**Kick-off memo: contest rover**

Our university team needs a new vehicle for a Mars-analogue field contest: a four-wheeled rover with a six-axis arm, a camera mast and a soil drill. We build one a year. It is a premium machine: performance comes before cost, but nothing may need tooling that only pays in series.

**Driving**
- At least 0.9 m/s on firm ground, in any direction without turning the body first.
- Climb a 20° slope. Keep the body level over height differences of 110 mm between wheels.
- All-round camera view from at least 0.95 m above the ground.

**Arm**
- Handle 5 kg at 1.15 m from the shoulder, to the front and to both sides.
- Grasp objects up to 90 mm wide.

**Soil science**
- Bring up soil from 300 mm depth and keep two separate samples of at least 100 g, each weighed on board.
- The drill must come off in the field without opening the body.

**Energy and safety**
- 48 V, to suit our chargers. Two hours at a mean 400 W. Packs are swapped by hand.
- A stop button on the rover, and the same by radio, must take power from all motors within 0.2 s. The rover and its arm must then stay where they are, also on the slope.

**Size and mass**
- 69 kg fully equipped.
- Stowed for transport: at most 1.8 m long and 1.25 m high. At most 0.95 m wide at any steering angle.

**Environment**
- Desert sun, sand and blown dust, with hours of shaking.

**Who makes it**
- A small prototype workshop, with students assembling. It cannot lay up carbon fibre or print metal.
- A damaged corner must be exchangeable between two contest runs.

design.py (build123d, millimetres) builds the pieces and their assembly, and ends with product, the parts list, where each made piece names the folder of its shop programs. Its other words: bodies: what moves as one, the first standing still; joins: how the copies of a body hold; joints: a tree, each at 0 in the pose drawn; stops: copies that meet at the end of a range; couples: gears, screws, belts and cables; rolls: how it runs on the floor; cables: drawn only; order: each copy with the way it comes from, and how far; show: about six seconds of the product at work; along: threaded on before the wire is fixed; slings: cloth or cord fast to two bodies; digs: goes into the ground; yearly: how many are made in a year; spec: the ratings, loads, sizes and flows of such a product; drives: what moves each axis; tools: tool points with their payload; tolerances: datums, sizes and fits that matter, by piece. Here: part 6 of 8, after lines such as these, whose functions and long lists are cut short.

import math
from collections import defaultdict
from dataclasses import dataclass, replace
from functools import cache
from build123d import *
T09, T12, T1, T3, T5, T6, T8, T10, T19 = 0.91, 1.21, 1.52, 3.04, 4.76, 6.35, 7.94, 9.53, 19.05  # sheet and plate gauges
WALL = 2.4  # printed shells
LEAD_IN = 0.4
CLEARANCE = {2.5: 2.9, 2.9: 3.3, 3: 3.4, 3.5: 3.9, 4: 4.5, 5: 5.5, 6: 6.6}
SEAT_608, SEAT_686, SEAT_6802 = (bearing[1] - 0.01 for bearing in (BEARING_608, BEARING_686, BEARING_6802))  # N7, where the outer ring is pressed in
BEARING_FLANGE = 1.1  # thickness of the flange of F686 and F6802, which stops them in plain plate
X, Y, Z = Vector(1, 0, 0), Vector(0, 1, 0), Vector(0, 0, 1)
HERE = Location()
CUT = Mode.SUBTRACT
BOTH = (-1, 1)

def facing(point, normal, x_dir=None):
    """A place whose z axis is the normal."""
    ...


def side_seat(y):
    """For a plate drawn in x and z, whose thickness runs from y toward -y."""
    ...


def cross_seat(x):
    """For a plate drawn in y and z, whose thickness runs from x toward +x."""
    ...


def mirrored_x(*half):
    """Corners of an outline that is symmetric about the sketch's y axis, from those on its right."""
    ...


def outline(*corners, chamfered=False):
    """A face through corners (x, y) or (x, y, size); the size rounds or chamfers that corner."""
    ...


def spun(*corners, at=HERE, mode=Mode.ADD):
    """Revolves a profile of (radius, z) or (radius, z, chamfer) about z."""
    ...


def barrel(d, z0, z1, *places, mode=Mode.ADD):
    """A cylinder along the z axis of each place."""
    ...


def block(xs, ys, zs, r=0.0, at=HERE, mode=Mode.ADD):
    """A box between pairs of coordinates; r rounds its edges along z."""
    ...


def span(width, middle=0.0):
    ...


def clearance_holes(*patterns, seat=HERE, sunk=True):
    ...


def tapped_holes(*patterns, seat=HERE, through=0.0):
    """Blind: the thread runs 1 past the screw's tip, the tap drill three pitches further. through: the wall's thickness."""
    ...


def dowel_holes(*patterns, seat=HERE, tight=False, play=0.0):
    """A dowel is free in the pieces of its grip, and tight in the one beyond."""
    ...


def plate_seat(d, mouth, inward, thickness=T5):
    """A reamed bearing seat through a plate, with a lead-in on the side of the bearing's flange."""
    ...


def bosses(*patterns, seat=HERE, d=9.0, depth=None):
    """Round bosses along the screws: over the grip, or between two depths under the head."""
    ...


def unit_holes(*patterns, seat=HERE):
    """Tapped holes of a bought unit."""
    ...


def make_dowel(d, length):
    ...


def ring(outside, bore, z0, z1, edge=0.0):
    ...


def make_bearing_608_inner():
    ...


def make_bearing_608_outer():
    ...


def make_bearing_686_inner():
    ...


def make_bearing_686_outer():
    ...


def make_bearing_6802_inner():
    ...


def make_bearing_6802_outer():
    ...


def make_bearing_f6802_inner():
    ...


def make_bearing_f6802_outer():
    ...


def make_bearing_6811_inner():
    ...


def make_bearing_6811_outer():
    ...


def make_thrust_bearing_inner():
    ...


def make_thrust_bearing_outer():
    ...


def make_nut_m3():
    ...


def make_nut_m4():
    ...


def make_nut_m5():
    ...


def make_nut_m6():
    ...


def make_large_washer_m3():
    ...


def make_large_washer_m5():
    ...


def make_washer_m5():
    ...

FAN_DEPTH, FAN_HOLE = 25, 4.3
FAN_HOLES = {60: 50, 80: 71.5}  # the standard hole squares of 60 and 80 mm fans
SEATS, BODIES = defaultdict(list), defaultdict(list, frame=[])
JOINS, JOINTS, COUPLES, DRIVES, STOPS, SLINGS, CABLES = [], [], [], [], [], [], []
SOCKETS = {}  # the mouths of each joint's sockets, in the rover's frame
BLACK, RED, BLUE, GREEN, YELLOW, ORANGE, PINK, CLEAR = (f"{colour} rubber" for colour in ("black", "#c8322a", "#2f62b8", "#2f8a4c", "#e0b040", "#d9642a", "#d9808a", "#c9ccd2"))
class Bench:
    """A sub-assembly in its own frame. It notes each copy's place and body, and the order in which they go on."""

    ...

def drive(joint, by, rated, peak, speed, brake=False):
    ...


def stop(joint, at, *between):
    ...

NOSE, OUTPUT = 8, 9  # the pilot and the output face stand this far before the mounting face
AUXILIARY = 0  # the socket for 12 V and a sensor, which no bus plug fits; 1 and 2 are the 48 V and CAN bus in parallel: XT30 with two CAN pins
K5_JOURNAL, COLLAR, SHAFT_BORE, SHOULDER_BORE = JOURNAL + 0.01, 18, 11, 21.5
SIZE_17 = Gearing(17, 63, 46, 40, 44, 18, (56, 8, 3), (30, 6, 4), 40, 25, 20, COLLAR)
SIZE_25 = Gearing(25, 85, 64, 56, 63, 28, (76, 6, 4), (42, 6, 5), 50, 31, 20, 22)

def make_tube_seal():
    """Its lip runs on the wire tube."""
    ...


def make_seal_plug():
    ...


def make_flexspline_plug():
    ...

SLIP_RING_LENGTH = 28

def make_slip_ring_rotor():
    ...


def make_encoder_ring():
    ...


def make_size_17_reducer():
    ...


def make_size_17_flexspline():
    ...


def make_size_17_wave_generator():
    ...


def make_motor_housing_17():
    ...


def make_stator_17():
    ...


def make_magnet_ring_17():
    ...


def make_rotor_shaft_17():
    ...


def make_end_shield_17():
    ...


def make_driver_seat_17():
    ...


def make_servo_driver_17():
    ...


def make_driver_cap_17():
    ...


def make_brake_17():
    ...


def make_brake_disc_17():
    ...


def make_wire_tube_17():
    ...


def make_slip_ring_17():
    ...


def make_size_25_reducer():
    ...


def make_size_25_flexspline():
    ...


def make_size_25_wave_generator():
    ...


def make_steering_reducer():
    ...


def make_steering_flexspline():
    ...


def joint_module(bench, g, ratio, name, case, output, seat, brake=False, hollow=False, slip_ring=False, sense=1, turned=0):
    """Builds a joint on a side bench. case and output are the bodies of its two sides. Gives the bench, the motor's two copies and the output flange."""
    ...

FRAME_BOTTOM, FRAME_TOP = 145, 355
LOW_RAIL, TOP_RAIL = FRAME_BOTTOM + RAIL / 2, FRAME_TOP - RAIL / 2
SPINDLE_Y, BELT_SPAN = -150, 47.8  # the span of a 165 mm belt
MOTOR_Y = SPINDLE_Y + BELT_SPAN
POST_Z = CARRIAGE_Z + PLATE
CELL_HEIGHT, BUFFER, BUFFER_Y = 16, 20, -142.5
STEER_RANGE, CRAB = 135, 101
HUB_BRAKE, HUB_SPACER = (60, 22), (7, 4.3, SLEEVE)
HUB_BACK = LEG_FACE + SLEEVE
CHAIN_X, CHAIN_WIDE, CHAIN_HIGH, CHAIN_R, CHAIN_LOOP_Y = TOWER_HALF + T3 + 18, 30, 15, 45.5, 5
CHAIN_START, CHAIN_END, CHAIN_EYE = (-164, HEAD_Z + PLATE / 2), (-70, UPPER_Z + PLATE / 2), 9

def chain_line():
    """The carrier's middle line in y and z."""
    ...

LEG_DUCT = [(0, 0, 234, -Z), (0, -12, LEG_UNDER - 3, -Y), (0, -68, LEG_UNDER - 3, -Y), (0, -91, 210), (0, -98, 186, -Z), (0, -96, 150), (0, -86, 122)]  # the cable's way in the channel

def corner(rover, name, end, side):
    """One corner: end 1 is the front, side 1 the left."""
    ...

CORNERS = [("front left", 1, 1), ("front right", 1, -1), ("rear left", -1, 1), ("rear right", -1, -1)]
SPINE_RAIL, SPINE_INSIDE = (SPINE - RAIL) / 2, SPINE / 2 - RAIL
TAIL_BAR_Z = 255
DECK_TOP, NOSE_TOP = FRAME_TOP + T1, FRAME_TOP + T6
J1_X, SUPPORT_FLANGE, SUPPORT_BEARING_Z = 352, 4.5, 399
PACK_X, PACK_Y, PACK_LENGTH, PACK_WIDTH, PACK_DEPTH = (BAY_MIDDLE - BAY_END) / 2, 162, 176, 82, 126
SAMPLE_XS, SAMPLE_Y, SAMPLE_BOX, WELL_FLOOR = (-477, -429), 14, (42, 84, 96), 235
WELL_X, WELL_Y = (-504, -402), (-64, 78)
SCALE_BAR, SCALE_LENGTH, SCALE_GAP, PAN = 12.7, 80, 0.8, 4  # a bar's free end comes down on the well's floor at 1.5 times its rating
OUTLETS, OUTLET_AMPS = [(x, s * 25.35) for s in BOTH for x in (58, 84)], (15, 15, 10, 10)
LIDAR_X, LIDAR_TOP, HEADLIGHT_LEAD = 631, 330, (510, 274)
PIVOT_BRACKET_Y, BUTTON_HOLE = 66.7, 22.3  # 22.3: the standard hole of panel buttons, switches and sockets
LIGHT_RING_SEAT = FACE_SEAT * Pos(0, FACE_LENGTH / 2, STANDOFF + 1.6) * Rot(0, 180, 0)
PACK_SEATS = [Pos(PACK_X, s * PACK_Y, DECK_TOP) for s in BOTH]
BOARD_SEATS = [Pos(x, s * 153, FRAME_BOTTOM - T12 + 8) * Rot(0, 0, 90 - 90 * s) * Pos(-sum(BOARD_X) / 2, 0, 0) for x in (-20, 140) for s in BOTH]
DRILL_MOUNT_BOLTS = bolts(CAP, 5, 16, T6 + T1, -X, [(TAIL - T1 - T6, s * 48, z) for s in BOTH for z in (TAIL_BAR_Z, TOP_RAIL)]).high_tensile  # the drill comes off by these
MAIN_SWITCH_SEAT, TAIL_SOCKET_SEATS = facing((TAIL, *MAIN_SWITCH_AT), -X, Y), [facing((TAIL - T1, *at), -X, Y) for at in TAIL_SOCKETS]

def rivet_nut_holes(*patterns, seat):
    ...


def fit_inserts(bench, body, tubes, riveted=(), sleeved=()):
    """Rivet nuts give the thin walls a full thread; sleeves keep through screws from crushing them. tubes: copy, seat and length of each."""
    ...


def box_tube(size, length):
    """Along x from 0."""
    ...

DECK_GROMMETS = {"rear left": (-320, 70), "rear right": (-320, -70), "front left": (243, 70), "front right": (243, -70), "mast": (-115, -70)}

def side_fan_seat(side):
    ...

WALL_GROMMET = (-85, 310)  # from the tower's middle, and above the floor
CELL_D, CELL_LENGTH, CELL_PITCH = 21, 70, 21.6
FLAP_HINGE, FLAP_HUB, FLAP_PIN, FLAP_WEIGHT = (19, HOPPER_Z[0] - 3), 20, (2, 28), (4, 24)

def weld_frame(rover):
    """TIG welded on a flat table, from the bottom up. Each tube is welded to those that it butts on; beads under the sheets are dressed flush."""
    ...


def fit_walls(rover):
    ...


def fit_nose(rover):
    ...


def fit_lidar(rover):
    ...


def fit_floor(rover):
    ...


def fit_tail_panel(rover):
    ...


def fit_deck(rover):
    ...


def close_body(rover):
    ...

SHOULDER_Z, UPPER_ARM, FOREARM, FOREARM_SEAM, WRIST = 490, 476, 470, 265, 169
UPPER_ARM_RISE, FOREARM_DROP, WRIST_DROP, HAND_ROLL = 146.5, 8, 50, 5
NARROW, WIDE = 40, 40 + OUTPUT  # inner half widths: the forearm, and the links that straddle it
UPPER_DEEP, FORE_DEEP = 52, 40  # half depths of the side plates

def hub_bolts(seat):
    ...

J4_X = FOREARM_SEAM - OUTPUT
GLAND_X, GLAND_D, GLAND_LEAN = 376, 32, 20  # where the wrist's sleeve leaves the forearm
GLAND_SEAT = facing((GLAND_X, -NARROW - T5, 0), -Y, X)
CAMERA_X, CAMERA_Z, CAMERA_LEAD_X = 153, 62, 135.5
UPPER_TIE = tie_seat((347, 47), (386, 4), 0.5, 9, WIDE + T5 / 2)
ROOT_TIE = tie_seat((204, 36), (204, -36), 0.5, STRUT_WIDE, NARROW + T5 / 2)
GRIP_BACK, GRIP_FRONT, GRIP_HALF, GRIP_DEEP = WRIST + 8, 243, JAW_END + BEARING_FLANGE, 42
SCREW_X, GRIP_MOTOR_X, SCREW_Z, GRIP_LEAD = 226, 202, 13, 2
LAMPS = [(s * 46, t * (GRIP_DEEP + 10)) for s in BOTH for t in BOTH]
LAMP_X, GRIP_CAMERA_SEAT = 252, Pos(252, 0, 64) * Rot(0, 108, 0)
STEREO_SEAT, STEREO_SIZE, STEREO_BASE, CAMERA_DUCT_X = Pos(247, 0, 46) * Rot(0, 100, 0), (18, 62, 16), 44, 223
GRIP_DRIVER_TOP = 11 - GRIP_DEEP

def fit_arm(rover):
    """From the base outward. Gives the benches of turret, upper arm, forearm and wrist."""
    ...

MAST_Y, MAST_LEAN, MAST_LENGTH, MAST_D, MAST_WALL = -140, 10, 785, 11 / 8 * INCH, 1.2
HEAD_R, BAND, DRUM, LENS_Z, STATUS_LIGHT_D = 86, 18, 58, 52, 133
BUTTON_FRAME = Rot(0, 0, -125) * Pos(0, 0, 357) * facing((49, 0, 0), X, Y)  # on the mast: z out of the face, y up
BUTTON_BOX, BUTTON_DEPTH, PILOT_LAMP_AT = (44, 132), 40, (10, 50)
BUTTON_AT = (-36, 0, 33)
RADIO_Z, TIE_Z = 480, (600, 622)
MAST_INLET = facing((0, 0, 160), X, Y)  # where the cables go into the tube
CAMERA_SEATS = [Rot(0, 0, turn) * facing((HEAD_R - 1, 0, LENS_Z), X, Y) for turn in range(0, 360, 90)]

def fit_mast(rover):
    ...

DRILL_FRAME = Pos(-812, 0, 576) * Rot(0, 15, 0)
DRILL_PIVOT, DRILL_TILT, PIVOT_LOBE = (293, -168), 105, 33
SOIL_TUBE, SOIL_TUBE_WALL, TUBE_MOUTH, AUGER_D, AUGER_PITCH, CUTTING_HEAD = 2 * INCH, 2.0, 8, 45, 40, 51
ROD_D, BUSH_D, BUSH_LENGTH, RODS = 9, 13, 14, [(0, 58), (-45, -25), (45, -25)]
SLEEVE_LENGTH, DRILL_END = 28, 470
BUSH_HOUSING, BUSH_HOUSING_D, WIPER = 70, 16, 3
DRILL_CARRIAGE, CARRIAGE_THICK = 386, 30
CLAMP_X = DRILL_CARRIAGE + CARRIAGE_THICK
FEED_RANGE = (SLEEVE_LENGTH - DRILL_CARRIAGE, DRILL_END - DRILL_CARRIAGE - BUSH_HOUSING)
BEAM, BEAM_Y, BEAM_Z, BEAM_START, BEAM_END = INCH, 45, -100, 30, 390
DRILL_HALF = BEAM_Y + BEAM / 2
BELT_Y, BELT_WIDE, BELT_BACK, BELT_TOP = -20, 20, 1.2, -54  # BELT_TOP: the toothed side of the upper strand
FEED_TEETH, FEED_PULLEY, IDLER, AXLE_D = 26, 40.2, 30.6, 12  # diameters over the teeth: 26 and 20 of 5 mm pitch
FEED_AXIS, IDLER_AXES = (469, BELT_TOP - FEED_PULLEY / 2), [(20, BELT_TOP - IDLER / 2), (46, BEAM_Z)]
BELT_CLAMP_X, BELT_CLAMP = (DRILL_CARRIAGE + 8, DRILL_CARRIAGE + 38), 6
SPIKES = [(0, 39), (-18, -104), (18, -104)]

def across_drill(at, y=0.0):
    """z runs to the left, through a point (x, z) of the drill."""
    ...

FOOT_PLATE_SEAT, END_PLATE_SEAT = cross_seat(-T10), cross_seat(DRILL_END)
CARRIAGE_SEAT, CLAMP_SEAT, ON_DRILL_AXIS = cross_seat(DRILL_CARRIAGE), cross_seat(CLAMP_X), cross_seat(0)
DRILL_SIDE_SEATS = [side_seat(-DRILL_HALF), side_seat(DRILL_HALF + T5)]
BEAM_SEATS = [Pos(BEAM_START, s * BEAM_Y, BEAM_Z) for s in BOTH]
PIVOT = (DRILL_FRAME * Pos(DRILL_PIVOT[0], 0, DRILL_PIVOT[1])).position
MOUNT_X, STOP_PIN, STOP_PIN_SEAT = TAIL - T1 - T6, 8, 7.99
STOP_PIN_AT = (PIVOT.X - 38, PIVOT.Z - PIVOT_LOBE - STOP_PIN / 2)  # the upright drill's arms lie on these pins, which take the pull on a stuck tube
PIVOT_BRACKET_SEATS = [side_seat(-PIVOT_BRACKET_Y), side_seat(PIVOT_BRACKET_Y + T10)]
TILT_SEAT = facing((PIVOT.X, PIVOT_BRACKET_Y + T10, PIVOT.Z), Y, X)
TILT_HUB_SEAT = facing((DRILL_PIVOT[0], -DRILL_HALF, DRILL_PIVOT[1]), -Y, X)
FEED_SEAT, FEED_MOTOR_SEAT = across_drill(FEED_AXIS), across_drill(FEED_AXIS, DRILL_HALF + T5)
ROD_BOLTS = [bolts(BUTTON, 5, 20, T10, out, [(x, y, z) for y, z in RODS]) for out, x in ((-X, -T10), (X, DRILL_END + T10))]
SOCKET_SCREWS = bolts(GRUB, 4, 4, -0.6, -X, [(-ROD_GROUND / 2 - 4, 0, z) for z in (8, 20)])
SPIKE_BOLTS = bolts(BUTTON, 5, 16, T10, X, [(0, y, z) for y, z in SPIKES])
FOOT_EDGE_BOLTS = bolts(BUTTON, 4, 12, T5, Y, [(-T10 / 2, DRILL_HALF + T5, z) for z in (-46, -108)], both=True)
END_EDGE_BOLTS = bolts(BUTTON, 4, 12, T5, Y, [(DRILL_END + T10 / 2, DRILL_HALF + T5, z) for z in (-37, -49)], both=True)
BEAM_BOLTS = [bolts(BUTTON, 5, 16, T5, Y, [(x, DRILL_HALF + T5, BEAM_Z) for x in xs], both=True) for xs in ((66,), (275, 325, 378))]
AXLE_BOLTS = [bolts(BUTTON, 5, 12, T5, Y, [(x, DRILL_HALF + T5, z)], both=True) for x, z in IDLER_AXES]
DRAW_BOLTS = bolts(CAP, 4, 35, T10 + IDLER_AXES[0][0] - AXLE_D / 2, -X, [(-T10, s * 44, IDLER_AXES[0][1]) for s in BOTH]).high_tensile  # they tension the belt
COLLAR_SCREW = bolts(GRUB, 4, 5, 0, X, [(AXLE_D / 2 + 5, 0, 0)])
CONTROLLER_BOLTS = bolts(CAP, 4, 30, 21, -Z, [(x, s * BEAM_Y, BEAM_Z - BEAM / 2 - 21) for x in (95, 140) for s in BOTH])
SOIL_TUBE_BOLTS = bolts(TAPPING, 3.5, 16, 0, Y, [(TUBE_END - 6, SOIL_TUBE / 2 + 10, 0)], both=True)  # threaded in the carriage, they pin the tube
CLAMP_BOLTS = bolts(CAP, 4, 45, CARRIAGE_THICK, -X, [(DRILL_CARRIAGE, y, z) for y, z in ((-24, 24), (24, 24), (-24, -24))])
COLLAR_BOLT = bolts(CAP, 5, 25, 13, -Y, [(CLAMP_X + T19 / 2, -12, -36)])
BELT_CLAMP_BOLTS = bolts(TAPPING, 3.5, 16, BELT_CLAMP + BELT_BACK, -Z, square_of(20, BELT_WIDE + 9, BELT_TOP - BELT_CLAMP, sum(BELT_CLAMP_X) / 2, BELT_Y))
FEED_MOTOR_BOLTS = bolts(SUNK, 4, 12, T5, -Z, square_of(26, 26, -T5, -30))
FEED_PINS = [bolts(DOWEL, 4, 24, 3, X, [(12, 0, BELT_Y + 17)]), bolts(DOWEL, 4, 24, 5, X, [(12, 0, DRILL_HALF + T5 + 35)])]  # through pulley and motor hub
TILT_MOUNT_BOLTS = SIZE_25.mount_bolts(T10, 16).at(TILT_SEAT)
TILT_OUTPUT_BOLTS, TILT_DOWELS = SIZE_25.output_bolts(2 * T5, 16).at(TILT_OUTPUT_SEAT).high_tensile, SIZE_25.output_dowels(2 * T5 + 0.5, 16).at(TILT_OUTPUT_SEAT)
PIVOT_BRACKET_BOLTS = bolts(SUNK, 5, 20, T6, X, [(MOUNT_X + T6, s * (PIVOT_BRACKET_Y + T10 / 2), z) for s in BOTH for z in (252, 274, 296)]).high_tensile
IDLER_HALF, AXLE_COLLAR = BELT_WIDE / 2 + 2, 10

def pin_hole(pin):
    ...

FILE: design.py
@cache
def make_belt_clamp():
    """Its teeth, like the belt's, are not drawn."""
    with BuildPart() as part:
        block(BELT_CLAMP_X, span(BELT_WIDE + 18, BELT_Y), (BELT_TOP - BELT_CLAMP, BELT_TOP + BELT_BACK), r=2)
        block(BELT_CLAMP_X, span(BELT_WIDE + 0.6, BELT_Y), (BELT_TOP, BELT_TOP + BELT_BACK), mode=CUT)
        clearance_holes(BELT_CLAMP_BOLTS)
    return part.part


@cache
def make_feed_motor():
    with BuildPart() as part:
        block((-50, 20), span(38), (0, 30), r=6)
        barrel(31, 49, 112, facing((0, -3, 18), -X))
        spun((0, 0), (10.04, 0), (10.04, 10), (14.1, 10), (14.1, 20), (10.04, 20), (10.04, 30), (0, 30), mode=CUT)
        unit_holes(FEED_MOTOR_BOLTS)
    return part.part


@cache
def make_feed_motor_shaft():
    """Hollow, with the worm wheel on it."""
    with BuildPart() as part:
        spun((7.01, 1, LEAD_IN), (10, 1), (10, 10.1), (14, 10.1), (14, 19.9), (10, 19.9), (10, 30.2), (12.5, 30.2), (12.5, 40, 0.5), (7.01, 40))
        pin_hole(FEED_PINS[1].at(FEED_MOTOR_SEAT.inverse() * FEED_SEAT))
    return part.part


@cache
def make_drill_beam():
    with BuildPart() as part:
        box_tube(BEAM, BEAM_END - BEAM_START)
        for seat in BEAM_SEATS:
            rivet_nut_holes(*BEAM_BOLTS, CONTROLLER_BOLTS, seat=seat)
        for x, d in ((IDLER_AXES[1][0], AXLE_D + 0.1), (116, 4.2), (180, 4.2)):
            barrel(d, -BEAM, BEAM, facing((x - BEAM_START, 0, 0), Y), mode=CUT)
    return part.part


@cache
def make_foot_bracket():
    with BuildPart() as part:
        with BuildSketch():
            add(outline((-T10, -36, 2), (44, -42, 6), (45, -58, 10), (76, -86, 4), (73, -131, 4), (44, -132, 8), (28, -119, 8), (-T10, -118, 2)))
            with Locations(IDLER_AXES[0]):
                SlotCenterToCenter(3, CLEARANCE[5], mode=CUT)
        extrude(amount=T5)
        clearance_holes(FOOT_EDGE_BOLTS, BEAM_BOLTS[0], AXLE_BOLTS[1], seat=DRILL_SIDE_SEATS[0])
    return part.part


def tilt_arm(seat, inner_face, outward):
    (x, z), r, top, low, (end, level) = DRILL_PIVOT, PIVOT_LOBE, BEAM_Z + BEAM / 2, BEAM_Z - BEAM / 2, FEED_AXIS
    extrude(outline((x - r, top, 3), (x - r, z - r, r - 0.1), (x + r, z - r, r - 0.1), (x + r, low - 4, 10), (400, low - 1, 20), (end + 19, level - 18, 16), (end + 19, level + 16, 6),
                    (DRILL_END + T10, -31, 3), (DRILL_END - 4, -31, 4), (452, -53, 8), (418, -53, 6), (398, top, 12)), T5)
    plate_seat(SEAT_6802, (*FEED_AXIS, inner_face), outward)
    clearance_holes(END_EDGE_BOLTS, BEAM_BOLTS[1], seat=seat)

@cache
def make_driven_tilt_arm():
    seat = DRILL_SIDE_SEATS[1]
    with BuildPart() as part:
        tilt_arm(seat, T5, -Z)
        barrel(26, 0, T5, DRILL_PIVOT, mode=CUT)
        clearance_holes(TILT_OUTPUT_BOLTS, FEED_MOTOR_BOLTS.at(FEED_MOTOR_SEAT), seat=seat)
        dowel_holes(TILT_DOWELS, seat=seat)
    return part.part


@cache
def make_idle_tilt_arm():
    with BuildPart() as part:
        tilt_arm(DRILL_SIDE_SEATS[0], 0, Z)
        barrel(COLLAR + 0.3, 0, T5, DRILL_PIVOT, mode=CUT)
        tapped_holes(hub_bolts(TILT_HUB_SEAT), seat=DRILL_SIDE_SEATS[0], through=T5)
    return part.part


TILT_SPACER_SEAT = across_drill(DRILL_PIVOT, DRILL_HALF + T5)


@cache
def make_tilt_spacer():
    with BuildPart() as part:
        add(ring(SIZE_25.output, 26, 0, T5))
        clearance_holes(TILT_OUTPUT_BOLTS, seat=TILT_SPACER_SEAT)
        barrel(4.5, -2 * T5 - 1, 0, *TILT_DOWELS.seen_from(TILT_SPACER_SEAT), mode=CUT)
    return part.part


def pivot_bracket(seat):
    pin_x, pin_z = STOP_PIN_AT
    extrude(outline((MOUNT_X, TAIL_BAR_Z - 12), (MOUNT_X, PIVOT.Z + 46, 14), (pin_x - 8, PIVOT.Z + 46, 42), (pin_x - 11, pin_z - 9, 10), (MOUNT_X - 22, TAIL_BAR_Z - 12, 4)), T10)
    barrel(STOP_PIN_SEAT, 0, T10, STOP_PIN_AT, mode=CUT)
    tapped_holes(PIVOT_BRACKET_BOLTS, seat=seat)


@cache
def make_driven_pivot_bracket():
    with BuildPart() as part:
        pivot_bracket(PIVOT_BRACKET_SEATS[1])
        barrel(SIZE_25.nose + 0.3, 0, T10, (PIVOT.X, PIVOT.Z), mode=CUT)
        clearance_holes(TILT_MOUNT_BOLTS, seat=PIVOT_BRACKET_SEATS[1])
    return part.part


@cache
def make_idle_pivot_bracket():
    with BuildPart() as part:
        pivot_bracket(PIVOT_BRACKET_SEATS[0])
        plate_seat(SEAT_6802, (PIVOT.X, PIVOT.Z, 0), Z, T10)
    return part.part


@cache
def make_drill_mount():
    half = PIVOT_BRACKET_Y + T10
    with BuildPart() as part:
        with BuildSketch():
            add(outline(*mirrored_x((half + 4, TAIL_BAR_Z - 12, 3), (half + 4, 304, 3), (half, 308), (half, FRAME_TOP, 3))))
            with Locations((0, (TAIL_BAR_Z + TOP_RAIL) / 2)):
                RectangleRounded(72, 84, 10, mode=CUT)
        extrude(amount=T6)
        clearance_holes(DRILL_MOUNT_BOLTS, PIVOT_BRACKET_BOLTS, seat=cross_seat(MOUNT_X))
    return part.part


@cache
def make_drill_controller():
    """Its feet let the belt pass."""
    under = BEAM_Z - BEAM / 2
    with BuildPart() as part:
        block((80, 155), span(2 * DRILL_HALF - 2), (under - CONTROLLER_BOLTS.grip, under - 5), r=5)
        bosses(CONTROLLER_BOLTS, d=12)
        clearance_holes(CONTROLLER_BOLTS)
    return part.part


def fit_carriage(b):
    """Gives the last bush housing, and the drill's case and spindle."""
    carriage = b.put("Drill carriage", "drill carriage")
    for x, way in ((DRILL_CARRIAGE, -X), (CLAMP_X - T1, X)):
        b.put("Carriage face", "drill carriage", cross_seat(x), way, 40)
    b.put("Soil tube", "drill carriage", cross_seat(TUBE_MOUTH), -X)
    b.screw("drill carriage", SOIL_TUBE_BOLTS)
    clamp = b.put("Drill clamp", "drill carriage", CLAMP_SEAT, X)
    gearbox, _, spindle = b.put_unit([("Drill gearbox", "drill carriage", ON_DRILL_AXIS), ("Drill motor", "drill carriage", ON_DRILL_AXIS), ("Drill spindle", "auger", ON_DRILL_AXIS)], X)
    JOINS.append([clamp, gearbox, "clamp"])
    b.screw("drill carriage", COLLAR_BOLT, CLAMP_BOLTS)
    b.put("Auger", "auger", ON_DRILL_AXIS, -X, 450)
    for k, at in enumerate(RODS):
        guide = b.side_bench(f"guide {k + 1}", CARRIAGE_SEAT * Pos(*at))
        housing = guide.put("Bush housing", "drill carriage")
        for end, way in ((HERE, -Z), (facing((0, 0, BUSH_HOUSING), -Z), Z)):
            guide.put("Rod bush", "drill carriage", end * Pos(0, 0, WIPER), way, 30, press=housing)
            guide.put("Rod wiper", "drill carriage", end, way, 20, press=housing)
        b.take(guide, X, 60)
        JOINS.append([housing, carriage, "glue"])
    return housing, (gearbox, spindle)


def fit_idler(b, name, at):
    axle = b.side_bench(name, across_drill(at))
    axle.put("Idler axle", "drill")
    _, pulley = axle.put_unit([("Idler sleeve", "drill", Pos(0, 0, BELT_Y)), ("Idler pulley", name, Pos(0, 0, BELT_Y))], -Z)
    for s in BOTH if at[1] != BEAM_Z else (1,):  # on the lower axle the beam stands in for one collar
        seat = Pos(0, 0, BELT_Y + s * (IDLER_HALF + AXLE_COLLAR / 2))
        axle.put("Axle collar", "drill", seat, Z * s)
        axle.screw("drill", COLLAR_SCREW.at(seat))
    b.take(axle, -Z)
    b.joint(name, "hinge", "drill", name, (at[0], BELT_Y, at[1]), Y)
    return pulley


def fit_drill(rover):
    b = rover.side_bench("drill", DRILL_FRAME)
    housing, spinner = fit_carriage(b)
    for at in RODS:
        b.put("Guide rod", "drill", ON_DRILL_AXIS * Pos(*at), -X, 480)
        seat = ON_DRILL_AXIS * Pos(*at) * Rot(0, 0, 180 * (at[0] > 0))
        socket = b.put("Rod socket", "drill", seat, -X, 40)
        b.screw("drill", SOCKET_SCREWS.at(seat))
    end_plate = b.put("Drill end plate", "drill", END_PLATE_SEAT, X, 250)
    b.screw("drill", ROD_BOLTS[1])
    foot = b.side_bench("foot")
    foot.put("Tube guide", "drill", ON_DRILL_AXIS, X, glue=foot.put("Drill foot plate", "drill", FOOT_PLATE_SEAT))
    foot.put_all("Ground spike", "drill", [facing((-T10, y, z), -X) for y, z in SPIKES], -X)
    foot.screw("drill", SPIKE_BOLTS)
    b.take(foot, -X)
    b.screw("drill", ROD_BOLTS[0])

    idlers = {name: fit_idler(b, name, at) for name, at in zip(("upper idler", "lower idler"), IDLER_AXES)}
    b.screw("drill", DRAW_BOLTS)
    feed = b.side_bench("feed shaft", FEED_SEAT)
    shaft = feed.put("Feed shaft", "feed shaft")
    pulley = feed.put("Feed pulley", "feed shaft", way=-Z)
    feed.dowel("feed shaft", FEED_PINS[0], shaft)
    b.take(feed, -Z)
    belt = b.lay("Feed belt", "drill", side_seat(BELT_Y + BELT_WIDE / 2))
    clamp = b.put("Belt clamp", "drill carriage", way=-Y, travel=60)
    b.screw("drill carriage", BELT_CLAMP_BOLTS)
    for s, seat in zip(BOTH, BEAM_SEATS):
        side = b.side_bench(f"beam {s}")
        beam = side.put("Drill beam", "drill", seat)
        fit_inserts(side, "drill", [(beam, seat, BEAM_END - BEAM_START)], [replace(screws, places=tuple(p for p in screws.places if p.position.Y * s > 0)) for screws in (*BEAM_BOLTS, CONTROLLER_BOLTS)])
        b.take(side, Y * s)
    arms = []
    for s, seat, name in zip(BOTH, DRILL_SIDE_SEATS, ("Idle tilt arm", "Driven tilt arm")):
        b.put("Foot bracket", "drill", seat, Y * s)
        side = b.side_bench(name)
        arms.append(side.put(name, "drill", seat))
        inner, outer = side.bearing("F6802", "feed shaft", "drill", facing((FEED_AXIS[0], s * (DRILL_HALF - BEARING_FLANGE), FEED_AXIS[1]), Y * s), -Y * s)
        JOINS.extend([[inner, shaft, "press"], [outer, arms[-1], "press"]])
        if s > 0:
            feeder = side.put_unit([("Feed motor", "drill", FEED_MOTOR_SEAT), ("Feed motor shaft", "feed shaft", FEED_MOTOR_SEAT)], Y)
            side.screw("drill", FEED_MOTOR_BOLTS.at(FEED_MOTOR_SEAT))
        b.take(side, Y * s)
    b.screw("drill", FOOT_EDGE_BOLTS, END_EDGE_BOLTS, *BEAM_BOLTS, *AXLE_BOLTS)
    b.dowel("feed shaft", FEED_PINS[1].at(FEED_SEAT), shaft)
    b.put("Drill controller", "drill", way=-Z)
    b.screw("drill", CONTROLLER_BOLTS)
    hub = b.put("Idle hub", "drill", TILT_HUB_SEAT, Y, 40)
    b.screw("drill", hub_bolts(TILT_HUB_SEAT))

    sides = [rover.side_bench(name) for name in ("idle pivot", "tilt drive")]
    brackets = [side.put(name, "frame", seat) for side, name, seat in zip(sides, ("Idle pivot bracket", "Driven pivot bracket"), PIVOT_BRACKET_SEATS)]
    pins = [side.put("Dowel 8x18", "frame", facing((STOP_PIN_AT[0], s * (PIVOT_BRACKET_Y + T10), STOP_PIN_AT[1]), -Y * s), -Y * s, 20, press=bracket) for s, side, bracket in zip(BOTH, sides, brackets)]
    idle, driven = sides
    module, tilter, flange = joint_module(driven, SIZE_25, 160, "drill tilt", "frame", "drill", TILT_SEAT, brake=True, turned=15, sense=-1)
    driven.take(module, Y)
    driven.screw("frame", TILT_MOUNT_BOLTS)
    tilting = driven.side_bench("output", DRILL_FRAME)
    tilting.steps = driven.steps
    tilting.pin_pair("drill", TILT_DOWELS, flange)
    tilting.put("Tilt spacer", "drill", TILT_SPACER_SEAT, -Y, 30)
    b.take(driven, Y)
    b.screw("drill", TILT_OUTPUT_BOLTS)
    inner, outer = idle.bearing("F6802", "drill", "frame", DRILL_FRAME * TILT_HUB_SEAT * Pos(0, 0, OUTPUT - BEARING_FLANGE), Y)
    JOINS.extend([[inner, hub, "press"], [outer, brackets[0], "press"]])
    b.take(idle, -Y)
    mount = rover.side_bench("drill mount")
    mount.steps = b.steps
    mount.put("Drill mount", "frame", cross_seat(MOUNT_X), X, 40)
    mount.screw("frame", PIVOT_BRACKET_BOLTS)

    b.joint("drill tilt", "hinge", "frame", "drill", (DRILL_PIVOT[0], PIVOT_BRACKET_Y + T10, DRILL_PIVOT[1]), -Y, (0, DRILL_TILT))
    b.joint("drill feed", "slide", "drill", "drill carriage", (DRILL_CARRIAGE + CARRIAGE_THICK / 2, *RODS[0]), X, FEED_RANGE)
    b.joint("feed shaft", "hinge", "drill", "feed shaft", (FEED_AXIS[0], 0, FEED_AXIS[1]), Y)
    b.joint("drill spin", "hinge", "drill carriage", "auger", (CLAMP_X + 8, 0, 0), X)
    COUPLES.append({"follows": "feed shaft", "drive": "drill feed", "ratio": 360 / (5 * FEED_TEETH), "between": [pulley, clamp], "belt": belt})
    COUPLES.extend({"follows": name, "drive": "feed shaft", "between": [idler, pulley], "belt": belt} for name, idler in idlers.items())
    for at, met in zip(FEED_RANGE, (socket, end_plate)):
        stop("drill feed", at, housing, met)
    stop("drill tilt", DRILL_TILT, arms[1], pins[1])
    drive("drill tilt", tilter, 72, 123, 10, brake=True)  # the rated feed asks 68 N m; pushing down, the rover's tail lifts at about 300 N
    drive("drill feed", feeder, 450, 800, 20, brake=True)  # for pulling the tube out; the drill controller caps the push at 200 N
    drive("drill spin", spinner, 12, 30, 2400)
    return b


# ---------------------------------------------------------------- cables

# On a distribution board: the 48 V inlet and the plain outlet; the two sockets of the bus between the boards; four fused outlets with power and CAN
TERMINAL_X, TERMINAL_TOP, BUS_PLUGS, BUS_PLUG_TOP = 33, 16, [(-10, -25), (10, -25)], 9
RIGHT_WHEELS, LEFT_WHEELS, SCIENCE, ARM = range(4)


def on_board(k, x, y, z):
    return tuple((BOARD_SEATS[k] * Pos(x, y, z)).position)


def terminal(k, outlet, y=0.0):
    """The point of a board's inlet or plain outlet, and one above it."""
    return [on_board(k, TERMINAL_X if outlet else -TERMINAL_X, y, TERMINAL_TOP + rise) for rise in (0, 22)]


def from_outlet(k, n):
    return (*on_board(k, *OUTLETS[n], TERMINAL_TOP), Z)


def socket_points(joint, k, reach, across, sense):
    mouth = SOCKETS[joint][k]
    return [rover, *((*(mouth * Pos(across, 0, z)).position, Plane(mouth).z_dir * sense) for z in (-7, reach)[::sense])]


def into(joint, k, reach=3, across=0.0):
    """The end of a cable whose plug sits in a joint's socket."""
    return socket_points(joint, k, reach, across, -1)


def out_of(joint, k, reach=3, across=0.0):
    return socket_points(joint, k, reach, across, 1)


def lead_pair(bench, beside, body, *points):
    """The red and the black lead of a fan or lamp, side by side."""
    for finish, s in ((RED, 1), (BLACK, -1)):
        bench.cable(1.6, finish, body, *((*(Vector(point[:3]) + beside * 0.8 * s), *point[3:]) for point in points))


def fan_leads(body, joint, bench, beside, *points):
    """From a driver's 12 V socket."""
    for finish, s in ((RED, 1), (BLACK, -1)):
        rover.cable(1.6, finish, body, *out_of(joint, AUXILIARY, across=0.8 * s), bench, *((*(Vector(point[:3]) + beside * 0.8 * s), *point[3:]) for point in points))


def wire_supply(rover):
    def lead(d, finish, *points):
        rover.cable(d, finish, "frame", *points)

    for s in BOTH:
        for finish, dy, end in ((RED, 3, (-305, s * 12 - 48, 167)), (BLACK, -3, (-208, s * 12 - 45, 173))):
            y = s * PACK_Y + dy
            lead(5, finish, (PACK_X + 58, y, 327, X), (PACK_X + PACK_LENGTH / 2 - 8, y, DECK_TOP - 32, X))
            lead(5, finish, (PACK_X + PACK_LENGTH / 2 + 6, y, DECK_TOP - 46, -Z), (-48, y, 270), (-36, s * 140 + dy, 222), (-62, s * 108 + dy, 216), (-150, s * 22 - 45 + dy, 232 + dy), (end[0] + 14, end[1], 206), (*end, -Z))
    switch_in, switch_out = (tuple((MAIN_SWITCH_SEAT * Pos(s * 11, 0, -42)).position) for s in BOTH)
    lead(7, RED, (-365, -60, 156, -X), (-420, -64, 180), (*switch_in, -X))
    lead(7, RED, (*switch_out, X), (-400, -40, 196), (-300, -20, 190), (-265, -32, 160, X))
    lead(4, RED, (-215, 40, 203, Z), (-240, 62, 222), (-272, 64, 190), (-285, 64, 160, -X))  # the chopper lies on the drives' side of the contactor
    lead(4, BLACK, (-255, -30, 173, Z), (-262, 0, 196), (-270, 24, 176), (-285, 34, 160, -X))
    for seat in PACK_SEATS:
        pack, top = rover.side_bench("pack", seat), WALL - PACK_DEPTH + 4.1 * CELL_PITCH + 1.6
        for finish, s in ((RED, 1), (BLACK, -1)):
            pack.cable(4, finish, "frame", (s * (3 * CELL_PITCH + CELL_D / 2), 16, -60, X * s), (s * 81, 16, -48), (s * 74, 16, top + 6), (s * 56, 16, top, -Z))
    lead(7, RED, (-245, -45, 173, Z), (-245, -25, 222), (-238, 22, 230), (-235, 40, 203, -Z))
    for k in range(4):
        end, above = terminal(k, False)
        s = BOTH[k % 2]
        lead(6, RED, (-215, 40, 203, Z), (-185, 34 + 5 * k * s, 236), (-90, s * (70 + 4 * k), 212 + 3 * k), (above[0] - 30, s * 128, 212), (*end, -Z))
        lead(5, BLACK, (-195, -52 + 5 * k, 173, Z), (-170, -30 + 6 * k, 222), (-90, s * (70 + 4 * k), 204 + 3 * k), (above[0] - 25, s * 122, 204), (end[0], end[1] - s * 6, end[2], -Z))
    lead(4, RED, (-225, -30, 173, Z), (-200, -5, 196), (-178, 30, 172), (-155, 42, 162, X))
    lead(6, ORANGE, (*terminal(SCIENCE, True)[0], Z), (100, -128, 204), (10, -66, 190), (-45, -42, 168, -X))
    lead(4, RED, (-55, 60, 165, X), (20, 72, 186), (100, 66, 186), (135, 40, 180, X))
    lead(3, RED, (-55, 48, 162, X), (-10, 48, 170), (30, 48, 160, X))
    lead(3, RED, (-55, 22, 156, X), (-28, 22, 156, X))
    lead(5, BLUE, (100, 0, 160, X), (135, 0, 160, X))
    lead(3, BLACK, (18, 0, 156, X), (30, 0, 156, X))
    lead(3, BLACK, (135, -30, 200, -X), (0, -20, 200), (-150, 0, 196), (-204, 40, 175, -X))  # the watchdog
    plugs = [on_board(k, *BUS_PLUGS[n], BUS_PLUG_TOP) for k, n in ((3, 1), (3, 0), (1, 1), (1, 0), (0, 1), (0, 0), (2, 1))]
    lead(3, GREEN, (160, 55, 195, Y), (135, 100, 195), (*plugs[0], -Z))
    for a, b in zip(plugs[1::2], plugs[2::2]):
        lead(3, GREEN, (*a, Z), ((a[0] + b[0]) / 2, (a[1] + b[1]) / 2, 192), (*b, -Z))
    for s in BOTH:
        fan_edge = side_fan_seat(s) * Pos(0, -40, -FAN_DEPTH / 2)
        lead_pair(rover, X, "frame", (190, s * 55, 195, Y * s), (180, s * 140, 182), (*fan_edge.position, Y * s + Z))
        lead(3, BLACK, (245, s * 45, 180, X), (400, s * 55, 200), (480, s * 52, 262), (HEADLIGHT_LEAD[0], s * SPINE_INSIDE, HEADLIGHT_LEAD[1], Y * s))
    for k, x in enumerate(SAMPLE_XS):
        z = WELL_FLOOR + SCALE_GAP + SCALE_BAR / 2
        lead(2.5, BLACK, (135, -20 - 6 * k, 190, -X), (-60, -8 - 4 * k, 214), (-300, -60, 232), (x + 20, -80, z - 4), (x, WELL_Y[0] - 2, z, Y), (x, SAMPLE_Y - SCALE_LENGTH / 2, z, Y))
    lead(3, BLUE, (245, 10, 175, X), (440, 10, 200), (500, 0, 258), (*(LIGHT_RING_SEAT * Pos(0, 0, -7)).position, Plane(LIGHT_RING_SEAT).z_dir))
    lead(5, BLACK, (65, -60, 160, -Y), (110, -76, 185), (300, -60, 195), (480, -30, 285), (550, -4, 326), (580, 0, 322.5), (LIDAR_X - 32.5, 0, 314, X))


def wire_corner(rover, b, name, end, side):
    carriage, fork, steer, inboard = f"{name} carriage", f"{name} fork", f"{name} steer", -end * side
    x, (gx, gy) = inboard * CHAIN_X, DECK_GROMMETS[name]
    board, pair = (LEFT_WHEELS if side > 0 else RIGHT_WHEELS), end * side > 0
    wheel_outlet, height_outlet = from_outlet(board, pair), from_outlet(board, 2 + pair)
    along = [(wheel_outlet[0] + end * 30, side * 112, 215), (gx - end * 90, side * 72, 262)]
    supply, onward = (1, 2) if inboard > 0 else (2, 1)
    line = chain_line()
    links = [(x, *tuple(line.position_at(k / 8))[:2]) for k in range(1, 8)]
    rover.cable(5, BLUE, "frame", wheel_outlet, *along, (gx, gy, DECK_TOP, Z), b, (x + inboard * 14, -204, 398), (x, CHAIN_START[0], CHAIN_START[1] + 8), *links[:4],
                carriage, *links[4:], (x, -54, CHAIN_END[1] + 6))
    b.cable(4, PINK, carriage, (x, -54, CHAIN_END[1] + 6, Z - Y), (x - inboard * 14, -58, 318), (inboard * 42, -28, 338), (inboard * 47, 14, 326), *into(steer, supply, 6))
    rover.cable(5, CLEAR, "frame", height_outlet, *((px, py - side * 8, pz - 8) for px, py, pz in along), b, (inboard * 88, -236, 296), (-inboard * WALL_GROMMET[0], -200, WALL_GROMMET[1], Y),
                (inboard * 104, -158, 336), (inboard * 104, -128, 382), (inboard * 72, -108, 410), (inboard * 29, MOTOR_Y, 401, -X * inboard))
    b.cable(2.5, BLACK, carriage, *out_of(steer, AUXILIARY), b, (0, -72, 303), (0, -105, 272), (0, SPINDLE_Y + 20, POST_Z + CELL_HEIGHT / 2, -Y))
    leg = b.side_bench("leg", Rot(0, 0, CRAB - 90 - 90 * side))
    b.cable(4, RED, carriage, *out_of(steer, onward), b, (-inboard * 38, 22, 325, Z), (-inboard * 20, 11, 343), fork, (0, 0, 326, -Z), (0, 0, 239, -Z), leg, *LEG_DUCT,
            (0, -62, 112, Y), (0, HUB_BACK - HUB_BRAKE[1], 112, Y))


def wire_arm(rover, turret, upper, fore, wrist):
    base = FRAME_TOP - SIZE_25.cap_end(True)
    rover.cable(6, BLACK, "frame", from_outlet(ARM, 2), (215, 120, 225), (290, 35, 226), (338, 4, 224), (J1_X, 0, base - SLIP_RING_LENGTH, Z))
    rover.cable(4, RED, "frame", from_outlet(ARM, 3), (222, 112, 236), (252, 72, 256), (296, 60, 272), *into("J1", 2, 8))
    rover.cable(4, BLUE, "frame", (245, -12, 190, X), (295, -12, 204), (340, -9, 222), (J1_X, -6, base - SLIP_RING_LENGTH, Z))  # the arm's cameras, to the computer
    roll_ring, beside = SIZE_17.cap_end(True) + SLIP_RING_LENGTH, 2.3  # in a wire tube, the camera's lead lies this far from the axis
    root_ring, ring_end = J4_X - roll_ring, WRIST - OUTPUT - roll_ring
    elbow_loop = ((310, 24, 0), (*UPPER_TIE.position, Y + X * 0.2), (420, 84, 14), (490, 86, 24), "forearm", fore, (40, 86, 52), (140, 90, 20), (186, 72, 2), (*ROOT_TIE.position, -Y), (150, 18, 0))
    wrist_loop = ((360, -14, 0), (*GLAND_SEAT.position, Plane(GLAND_SEAT * Rot(0, GLAND_LEAN, 0)).z_dir), (430, -72, 0), "wrist", wrist, (6, -67, -14), (40, -61, -1), (58, -61, 0, X))
    service_loop = ((190, 12, -30, X), (220, 16, 0, Z), (190, 20, 30, -X), (160, 24, 0, -Z), (190, 28, -30, X))  # it pays out what the shoulder winds round its motor
    upper.cable(8, BLACK, "upper arm", *elbow_loop)  # two sleeves, each round the bus and the camera's lead
    fore.cable(11, BLACK, "forearm tip", *wrist_loop)
    # the 48 V and CAN bus, from driver to driver
    turret.cable(5, BLACK, "turret", (-1.5, 0, base - 10, Z), (-1.5, 0, 410, Z), (3, 10, 430), (22, 28, 440), (50, 40, 454), (62, 43, 476), *into("J2", 2, 6))
    turret.cable(5, GREEN, "turret", *out_of("J2", 1), turret, (-20, 38, 548), (6, 24, 556), "upper arm", upper, (72, 14, -32), (110, 13, -31), *service_loop, (310, 24, 0))
    turret.cable(3, RED, "turret", *out_of("J2", 1, across=-4.2), turret, (-20, 34, 551), (8, 19, 560), "upper arm", upper, (74, -1, -34), (110, -12, -33), (150, -26, -19), (220, -20, 13), (270, 4, -13), (310, 24, 0))
    fore.cable(5, RED, "forearm", (150, 18, 0), (100, -6, 12), (56, -28, 30), (32, -33, 39), *into("J3", 2))
    fore.cable(4, BLUE, "forearm", *out_of("J3", 1), fore, (34, -33, -37), (70, -24, -26), (140, -16, -28), (176, -18, -33), *into("J4", 1))
    fore.cable(4, GREEN, "forearm", *out_of("J4", 2), fore, (176, -18, 33), (146, -12, 20), (144, -4, 4), (root_ring, -1.8, 0, X))
    fore.cable(4, RED, "forearm tip", (root_ring + 18, 1.8, 0, X), (285, 1.8, 0, X), (370, 4, -14), (432, -18, -31), *into("J5", 2))
    fore.cable(4, BLUE, "forearm tip", *out_of("J5", 1), fore, (432, -16, 31), (380, 12, 16), (356, 14, 6), (350, 0, 1), (360, -14, 0))
    wrist.cable(4, RED, "wrist", (58, -61, 0, X), (68, -50, -2), (72, -32, -22), (84, -20, -33), *into("J6", 1))
    wrist.cable(4, GREEN, "wrist", *out_of("J6", 2), wrist, (80, -18, 33), (50, -12, 20), (48, -4, 4), (ring_end, -1.8, 0, X))
    hand, top = wrist.side_bench("hand", Rot(HAND_ROLL, 0, 0)), GRIP_DRIVER_TOP
    hand.cable(4, BLACK, "hand", (ring_end + 18, 0, -1.8, X), (178, 0, -1.8, X), (193, 0, -16, -Z), (193, 0, top, -Z))
    fan_leads("forearm", "J3", fore, Y, (-36, -33, 14), (-14, -26, 36), (30, -18, 32), (80, -12, 24), (92, -8, FORE_DEEP + T3, Z))
    fan_leads("forearm tip", "J5", fore, Z, (501, -28, 12), (478, -32, 31), (430, -30, 28), (340, -16, 12), (318, -NARROW - T5, 8, -Y))
    fan_leads("wrist", "J6", wrist, X, (96, 36, -8), (100, 33, -30), (100, 28, -44), (92, 8, -47), (76, -40, -47), (68, -63, -42), (66, -72, -26),
              (66, -72, 26), (68, -62, 43), (78, -42, 49), (86, -FAN_HOLES[60] / 2 - 4, 50))  # round the cover
    # the cameras' USB leads, which pass every driver by: from slip ring to slip ring, to the hub, and on to the hand
    turret.cable(3, BLUE, "turret", (beside, 0, base - 10, Z), (beside, 0, 410, Z), (8, 8, 430), (28, 18, 441), (50, 22, 464), (54, 22, 498), (38, 18, 532), (8, 14, 550),
                 "upper arm", upper, (74, 8, -34), (110, -4, -32), (152, -26, 4), (220, -20, -13), (270, 4, 13), *elbow_loop, (130, 20, -3), (121, 11, -3), (131, beside, -1), (root_ring, beside, 0, X))
    fore.cable(3, BLACK, "forearm tip", (root_ring + 18, -beside, 0, X), (285, -beside, 0, X), (330, -3, 0), *wrist_loop,
               (68, -49, 6), (82, -30, 26), (104, -24, 32), (124, -8, 33), (CAMERA_LEAD_X, -2, 43, Z), (CAMERA_X - 13, -2, 60, X + Z))
    for s, camera, way in ((1, STEREO_SEAT * Pos(0, 0, -STEREO_SIZE[2]), [(225, 1.4, 49)]), (-1, GRIP_CAMERA_SEAT * Pos(0, 0, -14), [(224.5, -1.4, 59), (231, 0, 65)])):
        wrist.cable(2.5, BLUE, "wrist", (CAMERA_X - 13, 2 + 1.3 * s, 57, -X - Z), (CAMERA_LEAD_X + 1.3 * s, 1.8, 43, -Z), (124, 5 + 1.3 * s, 32), (84, 6 + 1.3 * s, 31), (56, 5 + 1.3 * s, 20),
                    (52, beside, 6 + 1.3 * s), (ring_end, beside, 1.3 * s, X))
        hand.cable(2.5, BLUE, "hand", (ring_end + 18, 1.4 * s, 1.8, X), (178, 1.4 * s, 1.8, X), (200, 1.4 * s, 12), (216, 1.4 * s, 27), (CAMERA_DUCT_X, 1.4 * s, 42, Z), *way, tuple(camera.position))
    lead_pair(hand, X, "hand", (202, 16, top, Z), (202, 6, -8), (GRIP_MOTOR_X, 8, SCREW_Z - 2), (GRIP_MOTOR_X, GRIP_HALF - 66, SCREW_Z, Y))
    for y, z in LAMPS:
        inner = -12 if y < 0 else 2
        way = [(200, inner, top, Z), (198, inner, 22), (212, 0.6 * y, 0.66 * z)] if z > 0 else [(218, 0.4 * y, top, Z), (224, 0.7 * y, top + 5)]
        lead_pair(hand, Y, "hand", *way, (232, y, 0.66 * z), (LAMP_X - 13, y, 0.8 * z, Z * z), (LAMP_X - 12.5, y, z, Z * z))

def wire_mast(rover, mast, head):
    gx, gy = DECK_GROMMETS["mast"]
    pocket, inlet = (-520, -128, 392), MAST_INLET.position.Z
    rover.cable(11, BLACK, "frame", (*pocket, Y + Z), (-512, -102, 440), (-470, -92, 462), (-390, -88, 440), (-280, -90, 392), (-190, -82, 372), (-135, gy - 2, 378), (gx, gy, 345, -Z), (-80, -46, 230), (-5, -52, 185), (30, -52, 162, X))
    rover.cable(9, BLACK, "frame", (*pocket, Y), (-490, -98, 404), (-440, -100, 424), (-370, -102, 416), (-290, -104, 378), (-235, -98, 364))
    rover.cable(5, YELLOW, "frame", (-235, -98, 364, X + Z), (-200, -100, 402), (-150, -90, 416), (-112, -78, 392), (gx + 6, gy - 5, 345, -Z), (-60, -50, 240), (10, -40, 185), (30, -40, 164, X))
    rover.cable(3, RED, "frame", (gx - 6, gy + 5, 345, -Z), (-140, -20, 270), (-190, 20, 215), (-206, 30, 180, -X - Z))  # the stop circuit
    up = (*pocket, -X), mast, (18, 0, inlet, -X)
    rover.cable(4, RED, "frame", *up, (8, -2, inlet + 22), (10, 1, 280, Z), (8, -1, 315), (*(BUTTON_FRAME * Pos(0, -18, -34)).position, Plane(BUTTON_FRAME).z_dir), (*(BUTTON_FRAME * Pos(0, -18, -22)).position, Plane(BUTTON_FRAME).z_dir))
    buttons = mast.side_bench("buttons", BUTTON_FRAME)
    for y in BUTTON_AT:
        lead_pair(buttons, X, "frame", (0, -18, -22), (0, y + math.copysign(12, -18 - y), -24), (0, y, -19, Z))
    lead_pair(buttons, Z, "frame", (0, -18, -22), (12, 5, -23), (12, 40, -20), (*PILOT_LAMP_AT, -8, Z))
    rover.cable(4.5, YELLOW, "frame", *up, (3, 5, inlet + 22), (-6, 8, 280, Z), (-6, 8, RADIO_Z - 62, Z), (-17, 0, RADIO_Z - 40, -X), (-MAST_D / 2 - 18, 0, RADIO_Z - 36, -X))
    rover.cable(6, BLACK, "frame", *up, (4, 0, inlet + 22), (4, -10, 280, Z), (4, -10, 440, Z), (0, 0, MAST_LENGTH, Z), head, (0, 0, 10, Z))
    for seat in CAMERA_SEATS:
        head.cable(3, BLACK, "frame", (0, 0, 10, Z), (*(seat * Pos(0, -6, -50)).position,), (*seat.position, Plane(seat).z_dir))
    rover.cable(3, BLACK, "frame", (-28, -22, 156, -X), (-42, -12, 176), (-78, -36, 236), (gx + 4, gy + 7, 345, Z), (-135, gy + 5, 382), (-190, -75, 376), (-280, -83, 396), (-390, -84, 446), (-470, -90, 469),
                (-510, -96, 446), (-519, -103, 416), (-521, -124, 397), mast, (18, 4, inlet + 3, -X), (5, 4, inlet + 25), (-9, -5, 280, Z), (-9, -5, 440, Z), (-6, -3, MAST_LENGTH, Z),
                head, (-5, 0, 10, Z), (0, 0, BAND + DRUM - 6, Z))  # one coaxial lead from the satellite receiver to its aerial
    lead_pair(head, Y, "frame", (0, 0, 10, Z), (25, 8, 22), (60, 17, 9, X))


def wire_drill(rover, drill):
    under = BEAM_Z - BEAM / 2 - 13
    (power, tilt), (power_plug, tilt_plug) = ([tuple((seat * Pos(*at)).position) for seat in TAIL_SOCKET_SEATS] for at in ((0, 0, -20), (0, 22, 24)))
    rover.cable(8, ORANGE, "frame", (-165, -42, 180, -X), (-200, -16, 200), (-300, -2, 208), (*power, -X))
    rover.cable(3, GREEN, "frame", (*on_board(SCIENCE, *BUS_PLUGS[0], BUS_PLUG_TOP), Z), (150, -90, 226), (-60, -14, 222), (-300, -6, 218), (power[0], power[1], power[2] + 6, -X))
    rover.cable(6, YELLOW, "frame", from_outlet(SCIENCE, 0), (80, -90, 232), (-60, 16, 230), (-300, 30, 228), (*tilt, -X))
    rover.cable(9, ORANGE, "frame", (*power_plug, -Z), (-572, -8, 160), (-600, -12, 195), (-578, -8, 280), (PIVOT.X - 12, 4, PIVOT.Z),
                "drill", drill, (262, 4, -152), (228, 0, -172), (194, 0, -146), (155, 0, under, -X))
    rover.cable(6, YELLOW, "frame", (*tilt_plug, -Z), (-568, 56, 164), (-596, 92, 205), (-604, 140, 268), *into("drill tilt", 1, 10))
    drill.cable(4, BLACK, "drill", (155, 24, under, X), (185, 24, -116), (215, 24, -86), (250, 56, -72), (300, 78, -70), (FEED_AXIS[0] - 112, DRILL_HALF + T5 + 18, FEED_AXIS[1] + 3, X))
    drill.cable(7, RED, "drill", (155, -24, under, X), (195, -42, -132), (232, -72, -102), (290, -66, -66), "drill carriage", (350, -66, -56), (380, -76, -44), (410, -80, -30), (450, -80, -40), (505, -62, -46), (540, -29, -22, Y + X))

# ---------------------------------------------------------------- the rover, in the order of assembly

rover = Bench("rover")
weld_frame(rover)
fit_nose(rover)
fit_walls(rover)
corners = {name: corner(rover, name, end, side) for name, end, side in CORNERS}
mast, mast_head = fit_mast(rover)
fit_tail_panel(rover)
fit_deck(rover)
drill = fit_drill(rover)
rover.take(drill, -X + Z * 0.3, 500)
rover.screw("frame", DRILL_MOUNT_BOLTS)
turret, upper_arm, forearm, wrist = fit_arm(rover)
fit_lidar(rover)
fit_floor(rover)
close_body(rover)

wire_supply(rover)
for name, end, side in CORNERS:
    wire_corner(rover, corners[name], name, end, side)
wire_arm(rover, turret, upper_arm, forearm, wrist)
wire_mast(rover, mast, mast_head)
wire_drill(rover, drill)

AL_6061, AL_7075, AL_5052, AL_6063 = "aluminium 6061-T6", "aluminium 7075-T6", "aluminium 5052-H32", "aluminium 6063-T6"
STAINLESS_303, STAINLESS_304, BRASS = "stainless steel 303", "stainless steel 304", "brass C360"
AL_A356 = "aluminium A356"
NYLON, ACRYLIC, LAMINATE, RUBBER = "PA12", "acrylic", "FR4", "rubber NR"
POLYURETHANE = "TPU"  # printed from powder


def made(folder, material, finish):
    return {"folder": folder, "material": material, "finish": finish}


def bought(name, finish, material, grams, **more):
    # A unit of several materials goes by its chief one
    return {"bought": name, "finish": finish, "material": material, "grams": grams, **more}


def high_tensile(name):
    return {"bought": name, "finish": "zinc steel"}


def stainless(name):
    return {"bought": name, "finish": "steel", "material": STAINLESS_304}


if __name__ == "__main__":
    assembly = Compound(children=[
        *[seat * make_bearing_608_inner() for seat in SEATS["Bearing 608 inner"]],  # Bearing 608 inner
        *[seat * make_bearing_608_outer() for seat in SEATS["Bearing 608 outer"]],  # Bearing 608 outer
        *[seat * make_bearing_686_inner() for seat in SEATS["Bearing 686 inner"]],  # Bearing 686 inner
        *[seat * make_bearing_686_outer() for seat in SEATS["Bearing 686 outer"]],  # Bearing 686 outer
        *[seat * make_bearing_6802_inner() for seat in SEATS["Bearing 6802 inner"]],  # Bearing 6802 inner
        *[seat * make_bearing_6802_outer() for seat in SEATS["Bearing 6802 outer"]],  # Bearing 6802 outer
        *[seat * make_bearing_f6802_inner() for seat in SEATS["Bearing F6802 inner"]],  # Bearing F6802 inner
        *[seat * make_bearing_f6802_outer() for seat in SEATS["Bearing F6802 outer"]],  # Bearing F6802 outer
        *[seat * make_bearing_6811_inner() for seat in SEATS["Bearing 6811 inner"]],  # Bearing 6811 inner
        *[seat * make_bearing_6811_outer() for seat in SEATS["Bearing 6811 outer"]],  # Bearing 6811 outer
        *[seat * make_thrust_bearing_inner() for seat in SEATS["Thrust bearing inner"]],  # Thrust bearing inner
        *[seat * make_thrust_bearing_outer() for seat in SEATS["Thrust bearing outer"]],  # Thrust bearing outer
        *[seat * make_nut_m3() for seat in SEATS["Nut M3"]],  # Nut M3
        *[seat * make_nut_m4() for seat in SEATS["Nut M4"]],  # Nut M4
        *[seat * make_nut_m5() for seat in SEATS["Nut M5"]],  # Nut M5
        *[seat * make_nut_m6() for seat in SEATS["Nut M6"]],  # Nut M6
        *[seat * make_large_washer_m3() for seat in SEATS["Large washer M3"]],  # Large washer M3
        *[seat * make_large_washer_m5() for seat in SEATS["Large washer M5"]],  # Large washer M5
        *[seat * make_washer_m5() for seat in SEATS["Washer M5"]],  # Washer M5
        *[seat * make_dowel(4, 10) for seat in SEATS["Dowel 4x10"]],  # Dowel 4x10
        *[seat * make_dowel(4, 16) for seat in SEATS["Dowel 4x16"]],  # Dowel 4x16
        *[seat * make_dowel(4, 24) for seat in SEATS["Dowel 4x24"]],  # Dowel 4x24
        *[seat * make_dowel(*FLAP_PIN) for seat in SEATS["Dowel 2x28"]],  # Dowel 2x28
        *[seat * make_dowel(8, 18) for seat in SEATS["Dowel 8x18"]],  # Dowel 8x18
        *[seat * make_slip_ring_rotor() for seat in SEATS["Slip ring rotor"]],  # Slip ring rotor
        *[seat * make_encoder_ring() for seat in SEATS["Encoder ring"]],  # Encoder ring
        *[seat * make_tube_seal() for seat in SEATS["Tube seal"]],  # Tube seal
        *[seat * make_seal_plug() for seat in SEATS["Seal plug"]],  # Seal plug
        *[seat * make_flexspline_plug() for seat in SEATS["Flexspline plug"]],  # Flexspline plug
        *[seat * make_size_17_reducer() for seat in SEATS["Size 17 reducer"]],  # Size 17 reducer
        *[seat * make_size_17_flexspline() for seat in SEATS["Size 17 flexspline"]],  # Size 17 flexspline
        *[seat * make_size_17_wave_generator() for seat in SEATS["Size 17 wave generator"]],  # Size 17 wave generator
        *[seat * make_motor_housing_17() for seat in SEATS["Motor housing 17"]],  # Motor housing 17
        *[seat * make_stator_17() for seat in SEATS["Stator 17"]],  # Stator 17
        *[seat * make_magnet_ring_17() for seat in SEATS["Magnet ring 17"]],  # Magnet ring 17
        *[seat * make_rotor_shaft_17() for seat in SEATS["Rotor shaft 17"]],  # Rotor shaft 17
        *[seat * make_end_shield_17() for seat in SEATS["End shield 17"]],  # End shield 17
        *[seat * make_driver_seat_17() for seat in SEATS["Driver seat 17"]],  # Driver seat 17
        *[seat * make_servo_driver_17() for seat in SEATS["Servo driver 17"]],  # Servo driver 17
        *[seat * make_driver_cap_17() for seat in SEATS["Driver cap 17"]],  # Driver cap 17
        *[seat * make_brake_17() for seat in SEATS["Brake 17"]],  # Brake 17
        *[seat * make_brake_disc_17() for seat in SEATS["Brake disc 17"]],  # Brake disc 17
        *[seat * make_wire_tube_17() for seat in SEATS["Wire tube 17"]],  # Wire tube 17
        *[seat * make_slip_ring_17() for seat in SEATS["Slip ring 17"]],  # Slip ring 17
        *[seat * make_size_25_reducer() for seat in SEATS["Size 25 reducer"]],  # Size 25 reducer
        *[seat * make_size_25_flexspline() for seat in SEATS["Size 25 flexspline"]],  # Size 25 flexspline
        *[seat * make_size_25_wave_generator() for seat in SEATS["Size 25 wave generator"]],  # Size 25 wave generator
        *[seat * make_steering_reducer() for seat in SEATS["Steering reducer"]],  # Steering reducer
        *[seat * make_steering_flexspline() for seat in SEATS["Steering flexspline"]],  # Steering flexspline
